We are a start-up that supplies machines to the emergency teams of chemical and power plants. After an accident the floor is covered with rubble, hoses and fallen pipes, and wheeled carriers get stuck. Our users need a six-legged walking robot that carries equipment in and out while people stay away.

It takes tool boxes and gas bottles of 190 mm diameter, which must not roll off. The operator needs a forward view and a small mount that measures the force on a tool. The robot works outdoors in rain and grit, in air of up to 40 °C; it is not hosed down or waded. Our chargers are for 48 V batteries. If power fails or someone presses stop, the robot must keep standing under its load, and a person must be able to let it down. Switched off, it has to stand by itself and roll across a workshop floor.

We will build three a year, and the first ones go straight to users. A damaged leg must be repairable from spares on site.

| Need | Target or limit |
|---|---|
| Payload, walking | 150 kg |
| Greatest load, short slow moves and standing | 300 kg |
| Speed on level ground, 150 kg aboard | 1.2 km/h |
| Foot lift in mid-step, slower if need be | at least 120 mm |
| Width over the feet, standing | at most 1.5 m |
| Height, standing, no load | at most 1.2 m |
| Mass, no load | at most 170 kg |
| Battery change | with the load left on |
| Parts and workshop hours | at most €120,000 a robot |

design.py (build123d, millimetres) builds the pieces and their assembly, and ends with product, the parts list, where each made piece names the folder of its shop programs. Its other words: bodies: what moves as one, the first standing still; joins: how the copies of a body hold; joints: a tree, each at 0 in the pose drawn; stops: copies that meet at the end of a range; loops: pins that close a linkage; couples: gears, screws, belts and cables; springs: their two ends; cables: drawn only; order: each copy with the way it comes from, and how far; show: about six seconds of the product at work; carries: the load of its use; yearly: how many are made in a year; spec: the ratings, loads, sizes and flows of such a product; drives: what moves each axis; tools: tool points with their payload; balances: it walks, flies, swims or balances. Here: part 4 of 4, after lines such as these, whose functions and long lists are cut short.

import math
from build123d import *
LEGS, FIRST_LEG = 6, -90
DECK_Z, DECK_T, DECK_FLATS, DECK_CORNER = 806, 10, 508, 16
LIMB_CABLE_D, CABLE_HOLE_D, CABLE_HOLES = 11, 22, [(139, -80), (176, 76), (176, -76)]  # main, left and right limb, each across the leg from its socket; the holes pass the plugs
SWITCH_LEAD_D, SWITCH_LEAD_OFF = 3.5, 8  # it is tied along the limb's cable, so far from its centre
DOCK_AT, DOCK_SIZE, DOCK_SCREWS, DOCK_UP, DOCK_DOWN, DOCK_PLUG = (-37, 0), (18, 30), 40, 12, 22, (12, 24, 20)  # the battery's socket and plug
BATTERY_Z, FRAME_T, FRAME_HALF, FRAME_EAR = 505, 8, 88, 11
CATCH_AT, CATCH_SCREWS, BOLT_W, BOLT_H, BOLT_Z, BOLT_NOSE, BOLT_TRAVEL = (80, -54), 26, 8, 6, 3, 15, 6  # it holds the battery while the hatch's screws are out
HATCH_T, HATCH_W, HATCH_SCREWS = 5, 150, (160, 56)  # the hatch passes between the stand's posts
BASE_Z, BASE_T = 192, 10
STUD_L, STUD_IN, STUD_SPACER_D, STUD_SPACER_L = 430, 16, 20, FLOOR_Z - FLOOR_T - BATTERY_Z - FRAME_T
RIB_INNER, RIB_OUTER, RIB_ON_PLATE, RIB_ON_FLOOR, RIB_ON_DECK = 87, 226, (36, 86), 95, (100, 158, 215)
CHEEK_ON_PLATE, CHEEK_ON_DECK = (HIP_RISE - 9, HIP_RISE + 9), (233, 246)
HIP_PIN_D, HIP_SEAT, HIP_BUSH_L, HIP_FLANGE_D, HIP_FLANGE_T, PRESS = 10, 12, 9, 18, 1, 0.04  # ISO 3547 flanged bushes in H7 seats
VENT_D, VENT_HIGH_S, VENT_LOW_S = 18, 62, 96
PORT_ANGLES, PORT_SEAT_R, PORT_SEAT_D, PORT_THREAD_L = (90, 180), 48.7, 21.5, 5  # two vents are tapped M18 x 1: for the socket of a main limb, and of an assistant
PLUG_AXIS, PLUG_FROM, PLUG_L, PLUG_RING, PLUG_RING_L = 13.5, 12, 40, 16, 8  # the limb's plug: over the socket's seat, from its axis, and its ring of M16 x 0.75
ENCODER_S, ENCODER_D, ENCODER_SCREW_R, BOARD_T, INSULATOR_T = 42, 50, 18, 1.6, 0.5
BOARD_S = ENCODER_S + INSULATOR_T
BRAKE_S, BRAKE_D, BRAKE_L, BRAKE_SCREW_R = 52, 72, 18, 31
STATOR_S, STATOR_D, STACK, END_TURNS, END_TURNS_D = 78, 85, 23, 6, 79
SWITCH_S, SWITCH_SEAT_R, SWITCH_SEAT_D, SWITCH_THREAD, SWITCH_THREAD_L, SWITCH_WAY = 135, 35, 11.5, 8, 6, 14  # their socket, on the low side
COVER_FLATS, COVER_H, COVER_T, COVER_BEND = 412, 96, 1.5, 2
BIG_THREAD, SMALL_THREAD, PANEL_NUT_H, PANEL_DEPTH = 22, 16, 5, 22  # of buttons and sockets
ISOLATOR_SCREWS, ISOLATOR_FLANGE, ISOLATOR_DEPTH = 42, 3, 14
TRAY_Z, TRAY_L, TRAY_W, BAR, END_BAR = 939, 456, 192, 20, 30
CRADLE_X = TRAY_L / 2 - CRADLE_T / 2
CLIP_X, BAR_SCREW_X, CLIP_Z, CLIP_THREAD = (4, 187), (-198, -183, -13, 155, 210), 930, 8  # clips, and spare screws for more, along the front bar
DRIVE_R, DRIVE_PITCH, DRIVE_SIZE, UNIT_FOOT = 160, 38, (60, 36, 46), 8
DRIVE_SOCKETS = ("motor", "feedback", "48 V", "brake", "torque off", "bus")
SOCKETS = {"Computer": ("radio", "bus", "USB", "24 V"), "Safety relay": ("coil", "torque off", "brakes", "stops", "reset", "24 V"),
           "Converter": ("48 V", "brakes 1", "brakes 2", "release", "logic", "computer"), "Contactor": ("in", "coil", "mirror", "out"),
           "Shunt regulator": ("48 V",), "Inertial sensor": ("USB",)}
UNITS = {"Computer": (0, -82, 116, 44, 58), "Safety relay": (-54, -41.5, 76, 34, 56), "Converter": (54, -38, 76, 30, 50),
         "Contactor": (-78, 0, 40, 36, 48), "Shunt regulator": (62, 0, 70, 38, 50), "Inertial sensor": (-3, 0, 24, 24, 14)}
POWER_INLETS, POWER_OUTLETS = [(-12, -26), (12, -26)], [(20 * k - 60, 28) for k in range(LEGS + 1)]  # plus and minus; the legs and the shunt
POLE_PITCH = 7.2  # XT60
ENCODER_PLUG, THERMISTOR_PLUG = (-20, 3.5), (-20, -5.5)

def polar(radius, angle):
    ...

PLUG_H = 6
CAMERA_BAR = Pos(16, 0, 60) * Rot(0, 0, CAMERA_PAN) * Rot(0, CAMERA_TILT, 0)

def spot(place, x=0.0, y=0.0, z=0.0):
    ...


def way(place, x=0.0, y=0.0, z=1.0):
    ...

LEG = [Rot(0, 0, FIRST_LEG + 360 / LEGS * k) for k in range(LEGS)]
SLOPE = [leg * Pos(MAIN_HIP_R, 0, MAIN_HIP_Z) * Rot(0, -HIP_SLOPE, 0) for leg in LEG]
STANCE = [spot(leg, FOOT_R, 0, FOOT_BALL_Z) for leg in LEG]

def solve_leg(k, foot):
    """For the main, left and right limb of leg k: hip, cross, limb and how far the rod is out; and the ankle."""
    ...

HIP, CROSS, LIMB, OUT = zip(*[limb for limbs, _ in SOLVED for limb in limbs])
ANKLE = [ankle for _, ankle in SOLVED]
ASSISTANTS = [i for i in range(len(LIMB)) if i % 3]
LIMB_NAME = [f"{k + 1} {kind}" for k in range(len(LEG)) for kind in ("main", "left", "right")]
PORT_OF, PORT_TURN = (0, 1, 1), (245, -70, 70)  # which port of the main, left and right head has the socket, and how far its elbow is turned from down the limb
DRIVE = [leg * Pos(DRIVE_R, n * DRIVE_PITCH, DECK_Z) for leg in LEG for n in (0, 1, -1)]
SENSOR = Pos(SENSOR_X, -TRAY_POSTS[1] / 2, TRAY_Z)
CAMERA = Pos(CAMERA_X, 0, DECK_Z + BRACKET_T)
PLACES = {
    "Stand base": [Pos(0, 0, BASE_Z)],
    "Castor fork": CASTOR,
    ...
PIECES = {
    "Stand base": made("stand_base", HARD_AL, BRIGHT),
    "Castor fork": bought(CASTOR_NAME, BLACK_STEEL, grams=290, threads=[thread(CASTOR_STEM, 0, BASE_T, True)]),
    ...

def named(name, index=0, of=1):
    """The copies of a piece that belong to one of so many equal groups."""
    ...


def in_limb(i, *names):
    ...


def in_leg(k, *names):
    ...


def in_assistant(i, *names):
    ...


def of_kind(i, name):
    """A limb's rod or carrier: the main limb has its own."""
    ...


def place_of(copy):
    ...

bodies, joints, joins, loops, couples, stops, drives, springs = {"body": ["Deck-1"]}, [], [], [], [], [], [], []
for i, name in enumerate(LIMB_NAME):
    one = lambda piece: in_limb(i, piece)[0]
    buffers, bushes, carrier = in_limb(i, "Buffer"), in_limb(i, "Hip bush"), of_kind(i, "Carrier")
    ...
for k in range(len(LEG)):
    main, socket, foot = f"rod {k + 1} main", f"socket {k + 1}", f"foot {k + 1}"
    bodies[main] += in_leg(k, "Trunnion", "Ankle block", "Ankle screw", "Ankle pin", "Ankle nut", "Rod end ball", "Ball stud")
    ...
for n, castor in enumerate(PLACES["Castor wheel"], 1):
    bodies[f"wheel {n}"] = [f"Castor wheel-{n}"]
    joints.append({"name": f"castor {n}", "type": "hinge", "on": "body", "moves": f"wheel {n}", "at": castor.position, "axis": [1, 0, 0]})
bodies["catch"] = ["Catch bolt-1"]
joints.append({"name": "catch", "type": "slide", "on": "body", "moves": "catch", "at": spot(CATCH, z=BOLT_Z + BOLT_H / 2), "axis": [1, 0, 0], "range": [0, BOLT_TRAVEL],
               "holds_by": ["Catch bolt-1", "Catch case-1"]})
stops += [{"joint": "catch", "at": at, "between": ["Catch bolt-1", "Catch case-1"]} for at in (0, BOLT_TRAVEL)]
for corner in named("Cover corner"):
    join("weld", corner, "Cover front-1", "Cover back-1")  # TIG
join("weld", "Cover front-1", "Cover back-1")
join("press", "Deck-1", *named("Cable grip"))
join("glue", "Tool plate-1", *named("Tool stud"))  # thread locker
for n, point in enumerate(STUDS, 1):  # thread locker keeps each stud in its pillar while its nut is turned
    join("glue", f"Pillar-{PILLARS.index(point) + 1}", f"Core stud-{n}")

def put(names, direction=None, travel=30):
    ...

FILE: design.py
def driven_in(names, travel=30):
    """Screws, nuts and pins, each along its own axis; those that share a direction go in one step."""
    steps = {}
    for copy in names:
        direction = way(place_of(copy))
        steps.setdefault(tuple(round(v, 3) + 0 for v in direction), put([], direction, travel))["put"].append(copy)
    return list(steps.values())


def group(name, *steps):
    return {"group": name, "steps": list(steps)}


ABOVE, BELOW = [0, 0, 1], [0, 0, -1]


def drawn_in(bushes, beside):
    """Each bush comes in between the two ears, and a screw through its bore draws it into its seat."""
    return [{"put": [bush], "path": [way(place_of(bush)) * HIP_BUSH_L, beside * 25]} for bush in bushes]


def hip_steps(i):
    """Fork and cross are pressed together on the bench; the block is held by its sides."""
    of, beside = lambda *names: in_limb(i, *names), way(HIP[i], z=-1)
    return [group(f"hip {LIMB_NAME[i]}", put(of("Hip fork")), *drawn_in(of("Hip bush")[:2], beside), put(of("Cross block"), beside), *driven_in(of("Stub pin")))]


def hip_frame_steps(k):
    """Each frame is put on the deck by its two dowels, and screwed to it at once."""
    of, limbs, under_side = lambda *names: in_leg(k, *names), range(3 * k, 3 * k + 3), way(SLOPE[k], z=-1)
    frame = group(f"hip frame {k + 1}", put(of("Rib")), *driven_in(of("Dowel"), 15), put(of("Hip plate"), under_side), *driven_in(of("Hip screw") + named("Rib screw")[2 * k:2 * k + 2]),
                  put(of("Left cheek"), way(SLOPE[k], 0, -1, 0)), put(of("Cheek"), way(SLOPE[k], 0, 1, 0)), *driven_in(of("Cheek screw")),
                  *[put(f"@hip {LIMB_NAME[i]}", under_side) for i in limbs], *driven_in(of("Fork screw"), 40))
    count = len(RIB_ON_DECK) + 2 * len(CHEEK_ON_DECK)
    return [*[step for i in limbs for step in hip_steps(i)], frame, put(f"@hip frame {k + 1}", BELOW, 40), *driven_in(named("Deck screw")[count * k:count * (k + 1)])]


def limb_steps(i):
    of = lambda *names: in_limb(i, *names)
    top, low, front = way(LIMB[i]), way(LIMB[i], z=-1), way(LIMB[i], 1, 0, 0)
    name, buffers = LIMB_NAME[i], of("Buffer")
    # The leads of encoder, brake and stator are drawn out through the port, and crimped to the pins of its socket.
    head = group(f"head {name}", put(of("Head")), *drawn_in(of("Hip bush")[2:], top), *driven_in(of("Stator pin", "Vent cap"), 15), put(of("Encoder insulator"), low, 95),
                 put(of("Encoder board"), low, 95), *driven_in(of("Encoder screw"), 100), put(of("Brake", "Brake disc"), low, 85), *driven_in(of("Brake screw"), 90),
                 put(of("Stator"), low, 65), put(of("Stator ring"), low, 35), *driven_in(of("Head socket", "Port plug"), 15), put(of("Heat sign"), front, 15))
    carrier = group(f"carrier {name}", put(of_kind(i, "Carrier")), put(of("Guide bush", "Switch magnet"), top, 25), put(of_kind(i, "Rod"), low, 20),
                    *([] if i in ASSISTANTS else driven_in(in_leg(i // 3, "Trunnion"))), {"put": of("Guide band"), "in_place": "wound"})
    bush = group(f"bush {name}", put(of("Rod bush")), put(of("Rod liner"), low))
    gland = group(f"gland {name}", put(of("Wiper gland")), put(of("Wiper"), low, 10))
    cap = group(f"cap {name}", put(of("End cap")), put(f"@bush {name}", low, 40), put(f"@gland {name}", low, 15), put(buffers[1], top, 15), *driven_in(of("Clamp screw"), 20))
    # The locknut's socket has room before the bearing ring goes in; soft jaws hold the screw.
    steps = [put(of("Bearing housing")), *[put(rings, top, 35) for rings in zip(of("Bearing outer ring"), of("Bearing inner ring"))], put(buffers[0], low, 25),
             put(of("Ball screw", "Ball nut"), low, 130), put(of("Locknut"), top, 70), put(of("Bearing ring"), top, 70), put(of("Key"), front, 10),
             put(of("Rotor hub"), top, 65), *driven_in(of("Set screw"), 25), put(of("Rotor", "Magnet holder"), top, 60), put(of("Encoder magnet"), top, 10),
             put(of("Tip guide"), low, 20), put(of("Tip clip"), -front, 15), put(f"@carrier {name}", low, 210), put(of("Tie rod", "Switch stem"), low, 220),
             *driven_in(of("Switch socket"), 25), put(of("Tube"), low, 600), put(f"@cap {name}", low, 230), *driven_in(of("Cap nut"), 45),
             put(f"@head {name}", top, 90), *driven_in(of("Head screw"), 20)]
    if i in ASSISTANTS:
        ball = f"Rod end ball-{ASSISTANTS.index(i) + 1}"
        eye = group(f"rod end {name}", put([*in_assistant(i, "Rod end"), ball]), put(in_assistant(i, "Rod end nut"), top, 25), put(in_assistant(i, "Rod sleeve"), top, 20))
        steps += [put(f"@rod end {name}", low, 25), put(in_assistant(i, "Rod pin"), front)]
    unplug = way(PLACES["Limb plug"][i])
    limb_plug = {"put": of("Limb plug"), "path": [unplug * 60, front * 200]} if i in ASSISTANTS else put(of("Limb plug"), unplug, 12)
    hang = [put(f"@limb {name}", low, 40), *driven_in(of("Hip pin"), 50), put(of("Hip clip"), way(CROSS[i], 1, 0, 0), 15), limb_plug]
    return [head, carrier, bush, gland, cap, *([eye] if i in ASSISTANTS else []), group(f"limb {name}", *steps), *hang]


def foot_steps(k):
    of = lambda *names: in_leg(k, *names)
    foot = group(f"foot {k + 1}", put(of("Foot cap")), put(of("Foot seal"), BELOW, 20), put(of("Ball socket", "Ball stud"), BELOW, 60), put(of("Foot spring"), BELOW, 20),
                 put(of("Foot plug"), BELOW, 10), put(of("Foot pad"), BELOW))
    return [put(of("Ankle block"), way(ANKLE[k], z=-1), 40), put(of("Ankle pin"), way(ANKLE[k], 0, 1, 0), 100), *driven_in(of("Ankle nut"), 15),
            *driven_in(of("Ankle screw"), 25), foot, put(f"@foot {k + 1}", BELOW, 20)]


order = [
    put("Deck-1"), put(named("Tray post") + named("Cable grip"), ABOVE), *driven_in(named("Tray post screw")),
    *[step for k in range(len(LEG)) for step in hip_frame_steps(k)],
    put(named("Corner tie") + named("Pillar"), BELOW, 50), *driven_in(named("Deck screw")[-LEGS:] + named("Pillar screw")),
    put("Core floor-1", BELOW), *driven_in(named("Floor screw") + named("Rib screw")[2 * len(LEG):]), *driven_in(named("Floor pin")), put(named("Core stud"), BELOW),
    group("battery frame", put("Battery frame-1"), put(["Catch case-1", "Catch bolt-1"], ABOVE), *driven_in(named("Catch screw"))),
    put(named("Stud spacer"), BELOW, STUD_L), put("@battery frame", BELOW, STUD_L), put(named("Stand post"), BELOW, STUD_L), put("Stand base-1", BELOW), *driven_in(named("Stud nut")),
    *[put([fork, wheel], BELOW, 20) for fork, wheel in zip(named("Castor fork"), named("Castor wheel"))],
    *[step for i in range(len(LIMB)) for step in limb_steps(i)], *[step for k in range(len(LEG)) for step in foot_steps(k)],
    put(named("Servo drive") + [f"{name}-1" for name in UNITS] + named("Board spacer") + named("Battery socket"), ABOVE), *driven_in(named("Unit screw"), 70),
    put("Power board-1", ABOVE), *driven_in(named("Board screw")),
    group("cover", put("Cover front-1"), put("Cover back-1", [0, 1, 0]), put(named("Cover corner"), ABOVE),
          *driven_in([copy for name in ("Stop button", "Reset button", "Radio", "Grommet", "Fan", "Isolator", "Charging socket", "Release button", "Service socket") for copy in named(name)], 40),
          *driven_in(named("Fan filter")), *driven_in(named("Fan screw") + named("Isolator screw"), 50),
          *driven_in([copy for name in ("Stop nut", "Radio nut", "Panel nut", "Charging nut", "Fan nut", "Isolator nut") for copy in named(name)], 40)),
    put("@cover", ABOVE, 120), *[put(latch, way(place_of(latch), 1, 0, 0), 10) for latch in named("Latch")], *driven_in(named("Latch screw"), 130),
    group("tray", put("Tray-1"), *driven_in(named("Cable clip"), 10), *driven_in(named("Clip screw")),
          put("Force sensor-1", ABOVE), *driven_in(named("Sensor screw")[:2], 45), put("Tool plate-1", ABOVE), *driven_in(named("Sensor screw")[2:] + named("Tool stud"))),
    put("@tray", ABOVE), *driven_in(named("Tray screw"), 120), *driven_in(named("Cradle")), *driven_in(named("Cradle screw")),
    put("Camera bracket-1", ABOVE), *driven_in(named("Bracket screw")[:2]), put("Depth camera-1", ABOVE), *driven_in(named("Bracket screw")[2:]),
    # The last two are opened the same way, with the load aboard. The battery goes in between two legs and the posts, then up past its catch into its socket.
    put("Cover top-1", [0, 1, 0], COVER_FLATS + 10), *driven_in(named("Thumb screw"), 40),
    group("battery", put("Battery hatch-1"), put("Battery-1", ABOVE), *driven_in(named("Battery screw"))),
    {"put": ["@battery"], "path": [[0, 0, BASE_Z + HATCH_T - BATTERY_Z], [700, 0, 0]], "aside": {"Catch bolt-1": [BOLT_TRAVEL, 0, 0]}}, *driven_in(named("Hatch screw")),
]

# ---- Electrics
# 48 V, 80 A fuse: battery > its socket > isolator > contactor > power board, in 16 mm2 to screw terminals; the minus goes straight to the board.
# 54.6 V, 15 A fuse: charging socket > the battery's small poles. Isolator and charging socket are on the back of the cover, above the legs.
# Power board: seven XT60 outlets, each behind 30 A, with both poles in 4 mm2: six to the three drives of a leg, one to the shunt regulator.
# A motor takes 22 A rated and 40 A peak from its drive, but a leg's limbs feed each other: lifting 300 kg at full speed draws 17 A a leg.
# The controller keeps a leg under 25 A and the robot under 60 A. Lowering 300 kg at full speed returns 0.9 kW for a second; the shunt takes 1.4 kW.
# 48 V, 15 A fuse: the contactor's live side > converter. 24 V, 20 A, of which the robot takes 12.2 A, by five fused outlets:
#   brakes 1 and 2, 7.5 A each: safety relay > the nine brakes of one tripod (3.8 A)
#   logic, 7.5 A: 18 drives with their encoders and limit switches, in the bus cable (2.7 A); safety relay, contactor's coil and torque-off (0.5 A)
#   computer, 5 A: computer with camera and sensors, radio, fan (1.5 A)
#   release, 10 A: service socket > two release buttons (3.8 A each, while they are held)
# Stop button and radio stop open both channels of the safety relay. Each of its five contacts is two in series, and has one job: the contactor's coil,
# torque-off A, torque-off B, and the brakes of each tripod. The torque-off chain is a cable of its own, with a screened pair for each channel.
# After a stop, and at power-up, the relay stays open until the reset button is pressed and let go, with the contactor's mirror contact shut in series with it.
# Each tripod's brake chain has 3 x 1 mm2: supply, release and 0 V. A release button opens its tripod's brakes past relay and drives, and only while it is held;
# the shorted windings then let the robot sink at about 10 mm/s. With a flat battery or a blown fuse, 24 V at the service socket feeds the buttons.
# Each limb has one screened hybrid cable: 3 x 2.5 mm2 for the motor, 2 x 0.5 for the brake, 4 x 0.14 for the encoder (5 V, 100 mA, RS-485), with a locking plug at the head.
# Above the deck it parts into a keyed motor plug of 40 A and a feedback plug. The encoder is absolute within one turn, counts the turns, and reads the winding's thermistor.
# A lead of 3 x 0.25 mm2, tied along that cable, takes the home and the far limit switch to the drive's limit inputs.
# Inertial sensor, force sensor and camera hang on the computer (USB 5 V, camera 12 V).
# The fan blows 12 l/s through its filter and the cover, which takes 190 W away at 13 K.
# The 48 V leads and the motors' phases are drawn core by core. Each other cable is one line with all of its cores; the small plugs are left out
MAIN_LEAD_D, LEG_LEAD_D, PHASE_D, CHAIN_D = 8, 4.5, 3, 5
cables = []


def at(body, frame, point, direction):
    return [body, spot(frame, *point), way(frame, *direction)]


def cable(d, *through, finish="black rubber"):
    cables.append({"d": d, "finish": finish, "through": list(through)})


def fixed(point, direction):
    return at("body", Pos(), point, direction)


def hop(d, start, end, finish="black rubber", above=56, first=()):
    """From one socket under the cover, up and over to another."""
    start, end = Vector(start), Vector(end)
    across = Vector(end.X - start.X, end.Y - start.Y)
    rise = min(across.length / 2, max(3.5 * d, 16))
    top = max(start.Z, end.Z, DECK_Z + above) + rise
    bend = across.normalized() * rise
    crown = [Vector(p.X, p.Y, top) for p in ([start + bend, end - bend] if across.length > 2 * rise + 5 else [(start + end) / 2])]
    shoulder = lambda p, up: [fixed((p.X, p.Y, top - rise), up)] if top - rise > p.Z + 3 else []
    cable(d, *first, fixed(start, ABOVE), *shoulder(start, ABOVE), *[fixed(p, across) for p in crown], *shoulder(end, BELOW), fixed(end, BELOW), finish=finish)


def plug(name, socket, y=0.0):
    x, middle, length, _, height = UNITS[name]
    return Vector(x + length * ((SOCKETS[name].index(socket) + 0.5) / len(SOCKETS[name]) - 0.5), middle + y, DECK_Z + height + PLUG_H)


def drive_plug(i, socket, y=0.0):
    return spot(DRIVE[i], DRIVE_SIZE[0] * ((DRIVE_SOCKETS.index(socket) + 0.5) / len(DRIVE_SOCKETS) - 0.5), y, DRIVE_SIZE[2] + PLUG_H)


def board_plug(point, y=0.0):
    return spot(PLACES["Power board"][0], point[0], point[1] + y, BOARD_T)


def dock_plug(y):
    return spot(PLACES["Battery socket"][0], 0, y, DOCK_UP)


def from_wall(d, copy, end, target, finish="black rubber"):
    """From the back of a unit low on the cover's wall: inward, up, and over to a socket."""
    wall, bend = place_of(copy) * Pos(*end), max(3.3 * d, 16)
    hop(d, spot(wall, -bend, 0, -bend), target, finish, first=[at("body", wall, (0, 0, 0), BELOW)])


def along_lid(d, copy, end, target, finish="black rubber"):
    """From the back of a unit high on the cover's wall, over the drives to a socket."""
    wall, top = place_of(copy) * Pos(*end), DECK_Z + 84
    inside = spot(wall, z=-40)
    toward = Vector(target.X - inside.X, target.Y - inside.Y).normalized()
    cable(d, at("body", wall, (0, 0, 0), BELOW), at("body", wall, (0, 0, -10), BELOW), fixed((*tuple(inside + toward * 20)[:2], top), toward),
          fixed((*tuple(target - toward * 16)[:2], top), toward), fixed(target, BELOW), finish=finish)


POLES = ((-POLE_PITCH / 2, "red rubber"), (POLE_PITCH / 2, "black rubber"))
GAP_R, PINS_R = (BRAKE_D + STATOR_D) / 4, PORT_SEAT_R - PORT_THREAD_L  # the ring of room round the brake, and the back of the head's socket
# Each cable crosses its leg in one wide bow from the deck to the head, with slack for the hip's whole swing: point and heading in the leg's frame.
# The main limb's passes the windows of rib and hip plate; the assistants' come down beside the plate, and pass each other over the main limb.
MAIN_LOOP = [((133, -48, 739), (-0.05, 0.85, -0.5)), ((149, 26, 729), (0.5, 0.85, 0)), ((205, 70, 710), (0.7, 0.2, -0.65)), ((228, 68, 651), (-0.05, -0.15, -1))]
LEFT_LOOP = [((172, 91, 697), (0.05, 0.2, -1)), ((205, 94, 606), (0.65, -0.35, -0.7)), ((255, 33, 599), (0.3, -0.85, 0.45))]
RIGHT_LOOP = [((188, -102, 713), (0.35, -0.35, -0.85)), ((244, -113, 635), (0.7, 0.3, -0.65)), ((285, -36, 613), (-0.05, 1, 0.2))]
LIMB_LOOPS = (MAIN_LOOP, LEFT_LOOP, RIGHT_LOOP)
# The switches' lead leaves the cable before its plug, and runs round the head to their socket: point and heading in the limb's frame
MAIN_TAIL = [((48, 57, -57), (-0.85, 0, -0.5)), ((0, 58, -82), (-0.8, 0, -0.6)), ((-64, 18, -130), (-0.2, -1, -0.3))]
ASSISTANT_TAIL = [((-68, -18, -133), (0.2, 1, -0.1))]


def beside(stations, away):
    """The stations of a lead that is tied along a cable, and starts on the given side of it."""
    shifted = []
    for body, point, heading in stations:
        away = (away - heading * away.dot(heading)).normalized()
        shifted.append([body, point + away * SWITCH_LEAD_OFF, heading])
    return shifted


def behind_brake(body, board, socket):
    """Up beside the brake and over it, to a socket on the encoder's board."""
    x, y = socket
    return [at(body, board, (-GAP_R, y, BRAKE_S - BOARD_S + 3), BELOW), at(body, board, (8.5 - GAP_R, y, 4), (1, 0, -0.1)), at(body, board, (x, y, BOARD_T + 1.5), (1, 0, 0))]


for i, name in enumerate(LIMB_NAME):
    leg, limb, body, hand = LEG[i // 3], LIMB[i], f"limb {name}", (1, -1, 1)[i % 3]
    grip, board, end = PLACES["Cable grip"][i], PLACES["Encoder board"][i], PLACES["Limb plug"][i] * Pos(0, 0, PLUG_L)
    tail = [at(body, limb, (x, hand * y, z), (u, hand * v, w)) for (x, y, z), (u, v, w) in (ASSISTANT_TAIL if i % 3 else MAIN_TAIL)]
    run = [at("body", grip, (0, 0, 2), BELOW), at("body", grip, (0, 0, -DECK_T - 2), BELOW), *[at("body", leg, *station) for station in LIMB_LOOPS[i % 3]], at(body, end, (0, 0, 0), BELOW)]
    cable(LIMB_CABLE_D, *run)
    cable(SWITCH_LEAD_D, *beside(run[:-1], way(grip, 1, 0, 0)), *tail, at(body, PLACES["Switch socket"][i], (0, 0, 12), BELOW))
    hop(6.5, spot(grip, -2, 0, 2), drive_plug(i, "motor"), "orange rubber")
    hop(4, spot(grip, 3.3, 0, 2), drive_plug(i, "feedback", -7), "grey rubber")
    hop(SWITCH_LEAD_D, spot(grip, SWITCH_LEAD_OFF, 0, 2), drive_plug(i, "feedback", 7))
    cable(1.5, at(body, PLACES["Switch stem"][i], (0, 0, 0), ABOVE), at(body, PLACES["Switch socket"][i], (0.5, 0, -SWITCH_THREAD_L), ABOVE), finish="grey rubber")

    entry = limb * Rot(0, 0, PORT_ANGLES[PORT_OF[i % 3]])
    core = lambda y, up, heading: at(body, entry, (PINS_R, y, up - VENT_HIGH_S), heading)
    for y in (-PHASE_D, 0, PHASE_D):
        cable(PHASE_D, core(y, 0, (-1, 0, -1)), at(body, entry, (END_TURNS_D / 2 - 2, y, END_TURNS - STATOR_S), (-0.2, 0, -1)), finish="orange rubber")
    cable(2.8, core(1.5, 3, (-1, 0, 0)), at(body, entry, (BRAKE_D / 2, 1.5, 3 - VENT_HIGH_S), (-1, 0, 0)), finish="red rubber")
    if i in ASSISTANTS:
        encoder = [core(-ENCODER_PLUG[1], 4.5, (-1, 0, 1.2)), *behind_brake(body, board, ENCODER_PLUG)[1:]]
    else:
        encoder = [core(4.5, 4.5, (-0.6, 1, 0)), *[at(body, entry * Rot(0, 0, angle), (GAP_R, 0, -s), (0, 1, 0)) for angle, s in ((30, VENT_HIGH_S - 3), (66, VENT_HIGH_S + 3))],
                   *behind_brake(body, board, ENCODER_PLUG)]
    cable(2.4, *encoder, finish="grey rubber")
    cable(1.5, at(body, board, (2 - END_TURNS_D / 2, THERMISTOR_PLUG[1], STATOR_S - END_TURNS - BOARD_S), BELOW), *behind_brake(body, board, THERMISTOR_PLUG), finish="grey rubber")

    outlet = POWER_OUTLETS[(2, 5, 4, 3, 1, 0)[i // 3]]
    for y, colour in POLES:
        hop(LEG_LEAD_D, drive_plug(i - i % 3, "48 V", y) if i % 3 else board_plug(outlet, y), drive_plug(i, "48 V", y), colour, 56 if i % 3 else 68)

chain = [3 * k + n for k in range(len(LEG)) for n in (2, 0, 1)]
tripods = [[i for i in chain if i // 3 % 2 == n] for n in range(2)]
for d, source, socket, row, colour in ((CHAIN_D + 1, plug("Computer", "bus"), "bus", chain, "green rubber"), (CHAIN_D, plug("Safety relay", "torque off"), "torque off", chain, "yellow rubber"),
                                       *[(CHAIN_D, plug("Safety relay", "brakes", y), "brake", tripod, "blue rubber") for y, tripod in zip((-7, 7), tripods)]):
    for start, i in zip([source] + [drive_plug(i, socket) for i in row], row):
        hop(d, start, drive_plug(i, socket), colour)
for y, target in ((-6, dock_plug(-9)), (6, plug("Contactor", "in"))):
    from_wall(MAIN_LEAD_D, "Isolator-1", (0, y, -ISOLATOR_DEPTH), target, "red rubber")
hop(MAIN_LEAD_D, plug("Contactor", "out"), board_plug(POWER_INLETS[0]), "red rubber")
hop(MAIN_LEAD_D, dock_plug(9), board_plug(POWER_INLETS[1]))
for (y, colour), source in zip(POLES, (plug("Contactor", "in", -8), board_plug(POWER_INLETS[1]))):
    hop(LEG_LEAD_D, board_plug(POWER_OUTLETS[-1], y), plug("Shunt regulator", "48 V", y), colour)
    hop(LEG_LEAD_D, source, plug("Converter", "48 V", y), colour)
    along_lid(3, "Charging socket-1", (0, y / 2, -PANEL_DEPTH), dock_plug(y / 2), colour)

for d, start, end in ((4, plug("Converter", "computer"), plug("Computer", "24 V")), (4, plug("Converter", "logic", -6), drive_plug(chain[0], "bus", -8)),
                      (4, plug("Converter", "logic", 6), plug("Safety relay", "24 V")), (3, plug("Inertial sensor", "USB"), plug("Computer", "USB")),
                      (4, plug("Converter", "brakes 1"), plug("Safety relay", "24 V", -9)), (4, plug("Converter", "brakes 2"), plug("Safety relay", "24 V", 9)),
                      (3, plug("Safety relay", "coil"), plug("Contactor", "coil")), (3, plug("Contactor", "mirror"), plug("Safety relay", "reset", 7))):
    hop(d, start, end)
for copy, end, target in (("Stop button-1", (0, 0, -32), plug("Safety relay", "stops", 7)), ("Radio-1", (0, 0, -26), plug("Safety relay", "stops", -7)),
                          ("Radio-1", (0, 0, -26), plug("Computer", "radio")), ("Fan-1", (-14, 0, 0), plug("Converter", "computer", 6))):
    along_lid(3, copy, end, target)
along_lid(4, "Service socket-1", (-4, 0, -PANEL_DEPTH), plug("Converter", "release"))
from_wall(3, "Reset button-1", (0, 4, -PANEL_DEPTH), plug("Safety relay", "reset", -7))
for button, tripod, y in zip(named("Release button"), tripods, (-4, 4)):
    cable(3, at("body", place_of("Service socket-1"), (4, y, -PANEL_DEPTH), BELOW), at("body", place_of(button), (4, y, -PANEL_DEPTH), ABOVE))
    from_wall(3, button, (-4, -y, -PANEL_DEPTH), drive_plug(tripod[-1], "brake", 8), "blue rubber")

GROMMET = PLACES["Grommet"][0]


def to_computer(shift):
    return [at("body", GROMMET, (shift, 0, 14), BELOW), at("body", GROMMET, (shift, 0, -10), BELOW), fixed((160, 2, DECK_Z + 80), (-1, -0.2, 0.1)),
            fixed((34, -70, DECK_Z + 84), (-1, -0.7, 0)), fixed(plug("Computer", "USB"), BELOW)]


def coil(centre, radius, turns, drift):
    """Spare cable in upright loops, from the top round, each turn a little further along."""
    stations = []
    for n in range(int(4 * turns) + 1):
        c, s = polar(1, 90 + 90 * n)
        stations.append(fixed(Vector(centre) + Vector(c, 0, s) * radius + Vector(drift) * n / 4, (-s, 0, c)))
    return stations


cable(4, at("body", CAMERA * CAMERA_BAR, (-34, 0, 0), (-1, 0, 0)), fixed((324, -32, 914), (0.2, -0.4, 0.9)), fixed((343, -44, 946), (0.6, -0.1, 0.8)), fixed((372, -46, 961), (1, 0, 0)),
      fixed((416, -45, 936), (0, 0.2, -1)), fixed((390, -34, 926), (-0.75, 0.1, 0.65)), fixed((356, -32, 946), (-1, 0, -0.2)), fixed((318, -42, 904), (-0.6, -0.1, -0.8)),
      *coil((284, -48, 854), 32, 5, (-1, 9, 1)), fixed((263, 14, 888), (0, 1, -0.3)), fixed((259, 40, 868), (-0.4, 0.4, -0.8)), *to_computer(2.2))
clip_y, clip_z = -TRAY_W / 2 - 4, CLIP_Z - 9
cable(4, at("body", SENSOR, (-12, 0, 14), (-1, 0, 0)), fixed((160, -90, 954), (-1, -0.5, -0.1)), fixed((146, clip_y - 4, 938), (0, -0.1, -1)), fixed((CLIP_X[1] - 14, clip_y, clip_z), (1, 0, 0)),
      fixed((CLIP_X[1] + 14, clip_y, clip_z), (1, 0, 0)), fixed((236, -102, 892), (0.65, 0, -0.75)), fixed((290, -84, 826), (0.8, 0.4, -0.3)), fixed((318, -66, 848), (0, 0.1, 1)),
      *coil((292, -62, 846), 26, 2, (-3, 6, 6))[:-1], fixed((296, -20, 892), (-0.3, 1, 0.1)), fixed((272, 30, 868), (-0.7, 0.3, -0.6)), *to_computer(-2.2))
cable(4, *[fixed((-CRADLE_X + x, y, TRAY_Z + z), d) for x, y, z, d in (
    (52, 40, 22, (-0.5, -1, 0.2)), (18, -30, 28, (-0.3, -1, 0)), (0, -88, 22, (-1, 0, -0.1)), (-13, -62, 20, (0, 1, 0.2)), (0, -32, 24, (1, 0, 0)), (14, -62, 12, (0, -1, -0.3)),
    (12, -101, 2, (0.2, -0.5, -0.8)), (34, -104, -30, (0.7, 0, -0.5)))], finish="red rubber")


def gait(lifted, ahead, height):
    """One tripod is raised by height and stands ahead; the other stands as far behind."""
    move = {}
    for k in range(len(LEG)):
        shift = Vector(ahead, 0, height) if k % 2 == lifted else Vector(-ahead, 0, 0)
        for n, (*_, out) in enumerate(solve_leg(k, STANCE[k] + shift)[0]):
            move[f"slide {LIMB_NAME[3 * k + n]}"] = round(out - OUT[3 * k + n], 1)
    return move


STRIDE, STEP_HEIGHT = 90, 140
show = [{"move": gait(*phase), "seconds": seconds} for *phase, seconds in (
    (0, 0, STEP_HEIGHT, 0.9), (0, STRIDE, 0, 0.9), (1, 0, STEP_HEIGHT, 0.9), (1, STRIDE, 0, 0.9), (0, 0, STEP_HEIGHT, 0.9), (0, STRIDE, 0, 0.9), (1, 0, STEP_HEIGHT, 0.9), (1, 0, 0, 0.7))]

product = {
    "name": "Six-legged walking robot with parallel legs", "yearly": 3, "balances": True,
    "pieces": PIECES, "bodies": bodies, "joins": joins, "joints": joints, "loops": loops, "couples": couples, "stops": stops, "springs": springs,
    "drives": drives, "cables": cables, "order": order, "show": show,
    "tools": [{"on": "Tray-1", "at": [0, 0, TRAY_Z], "payload_kg": 150}],
    "carries": [{"on": ["Cradle-1", "Cradle-2"], "newtons": 3000}],
    "spec": {"grams": 150000, "volts": 48},
}
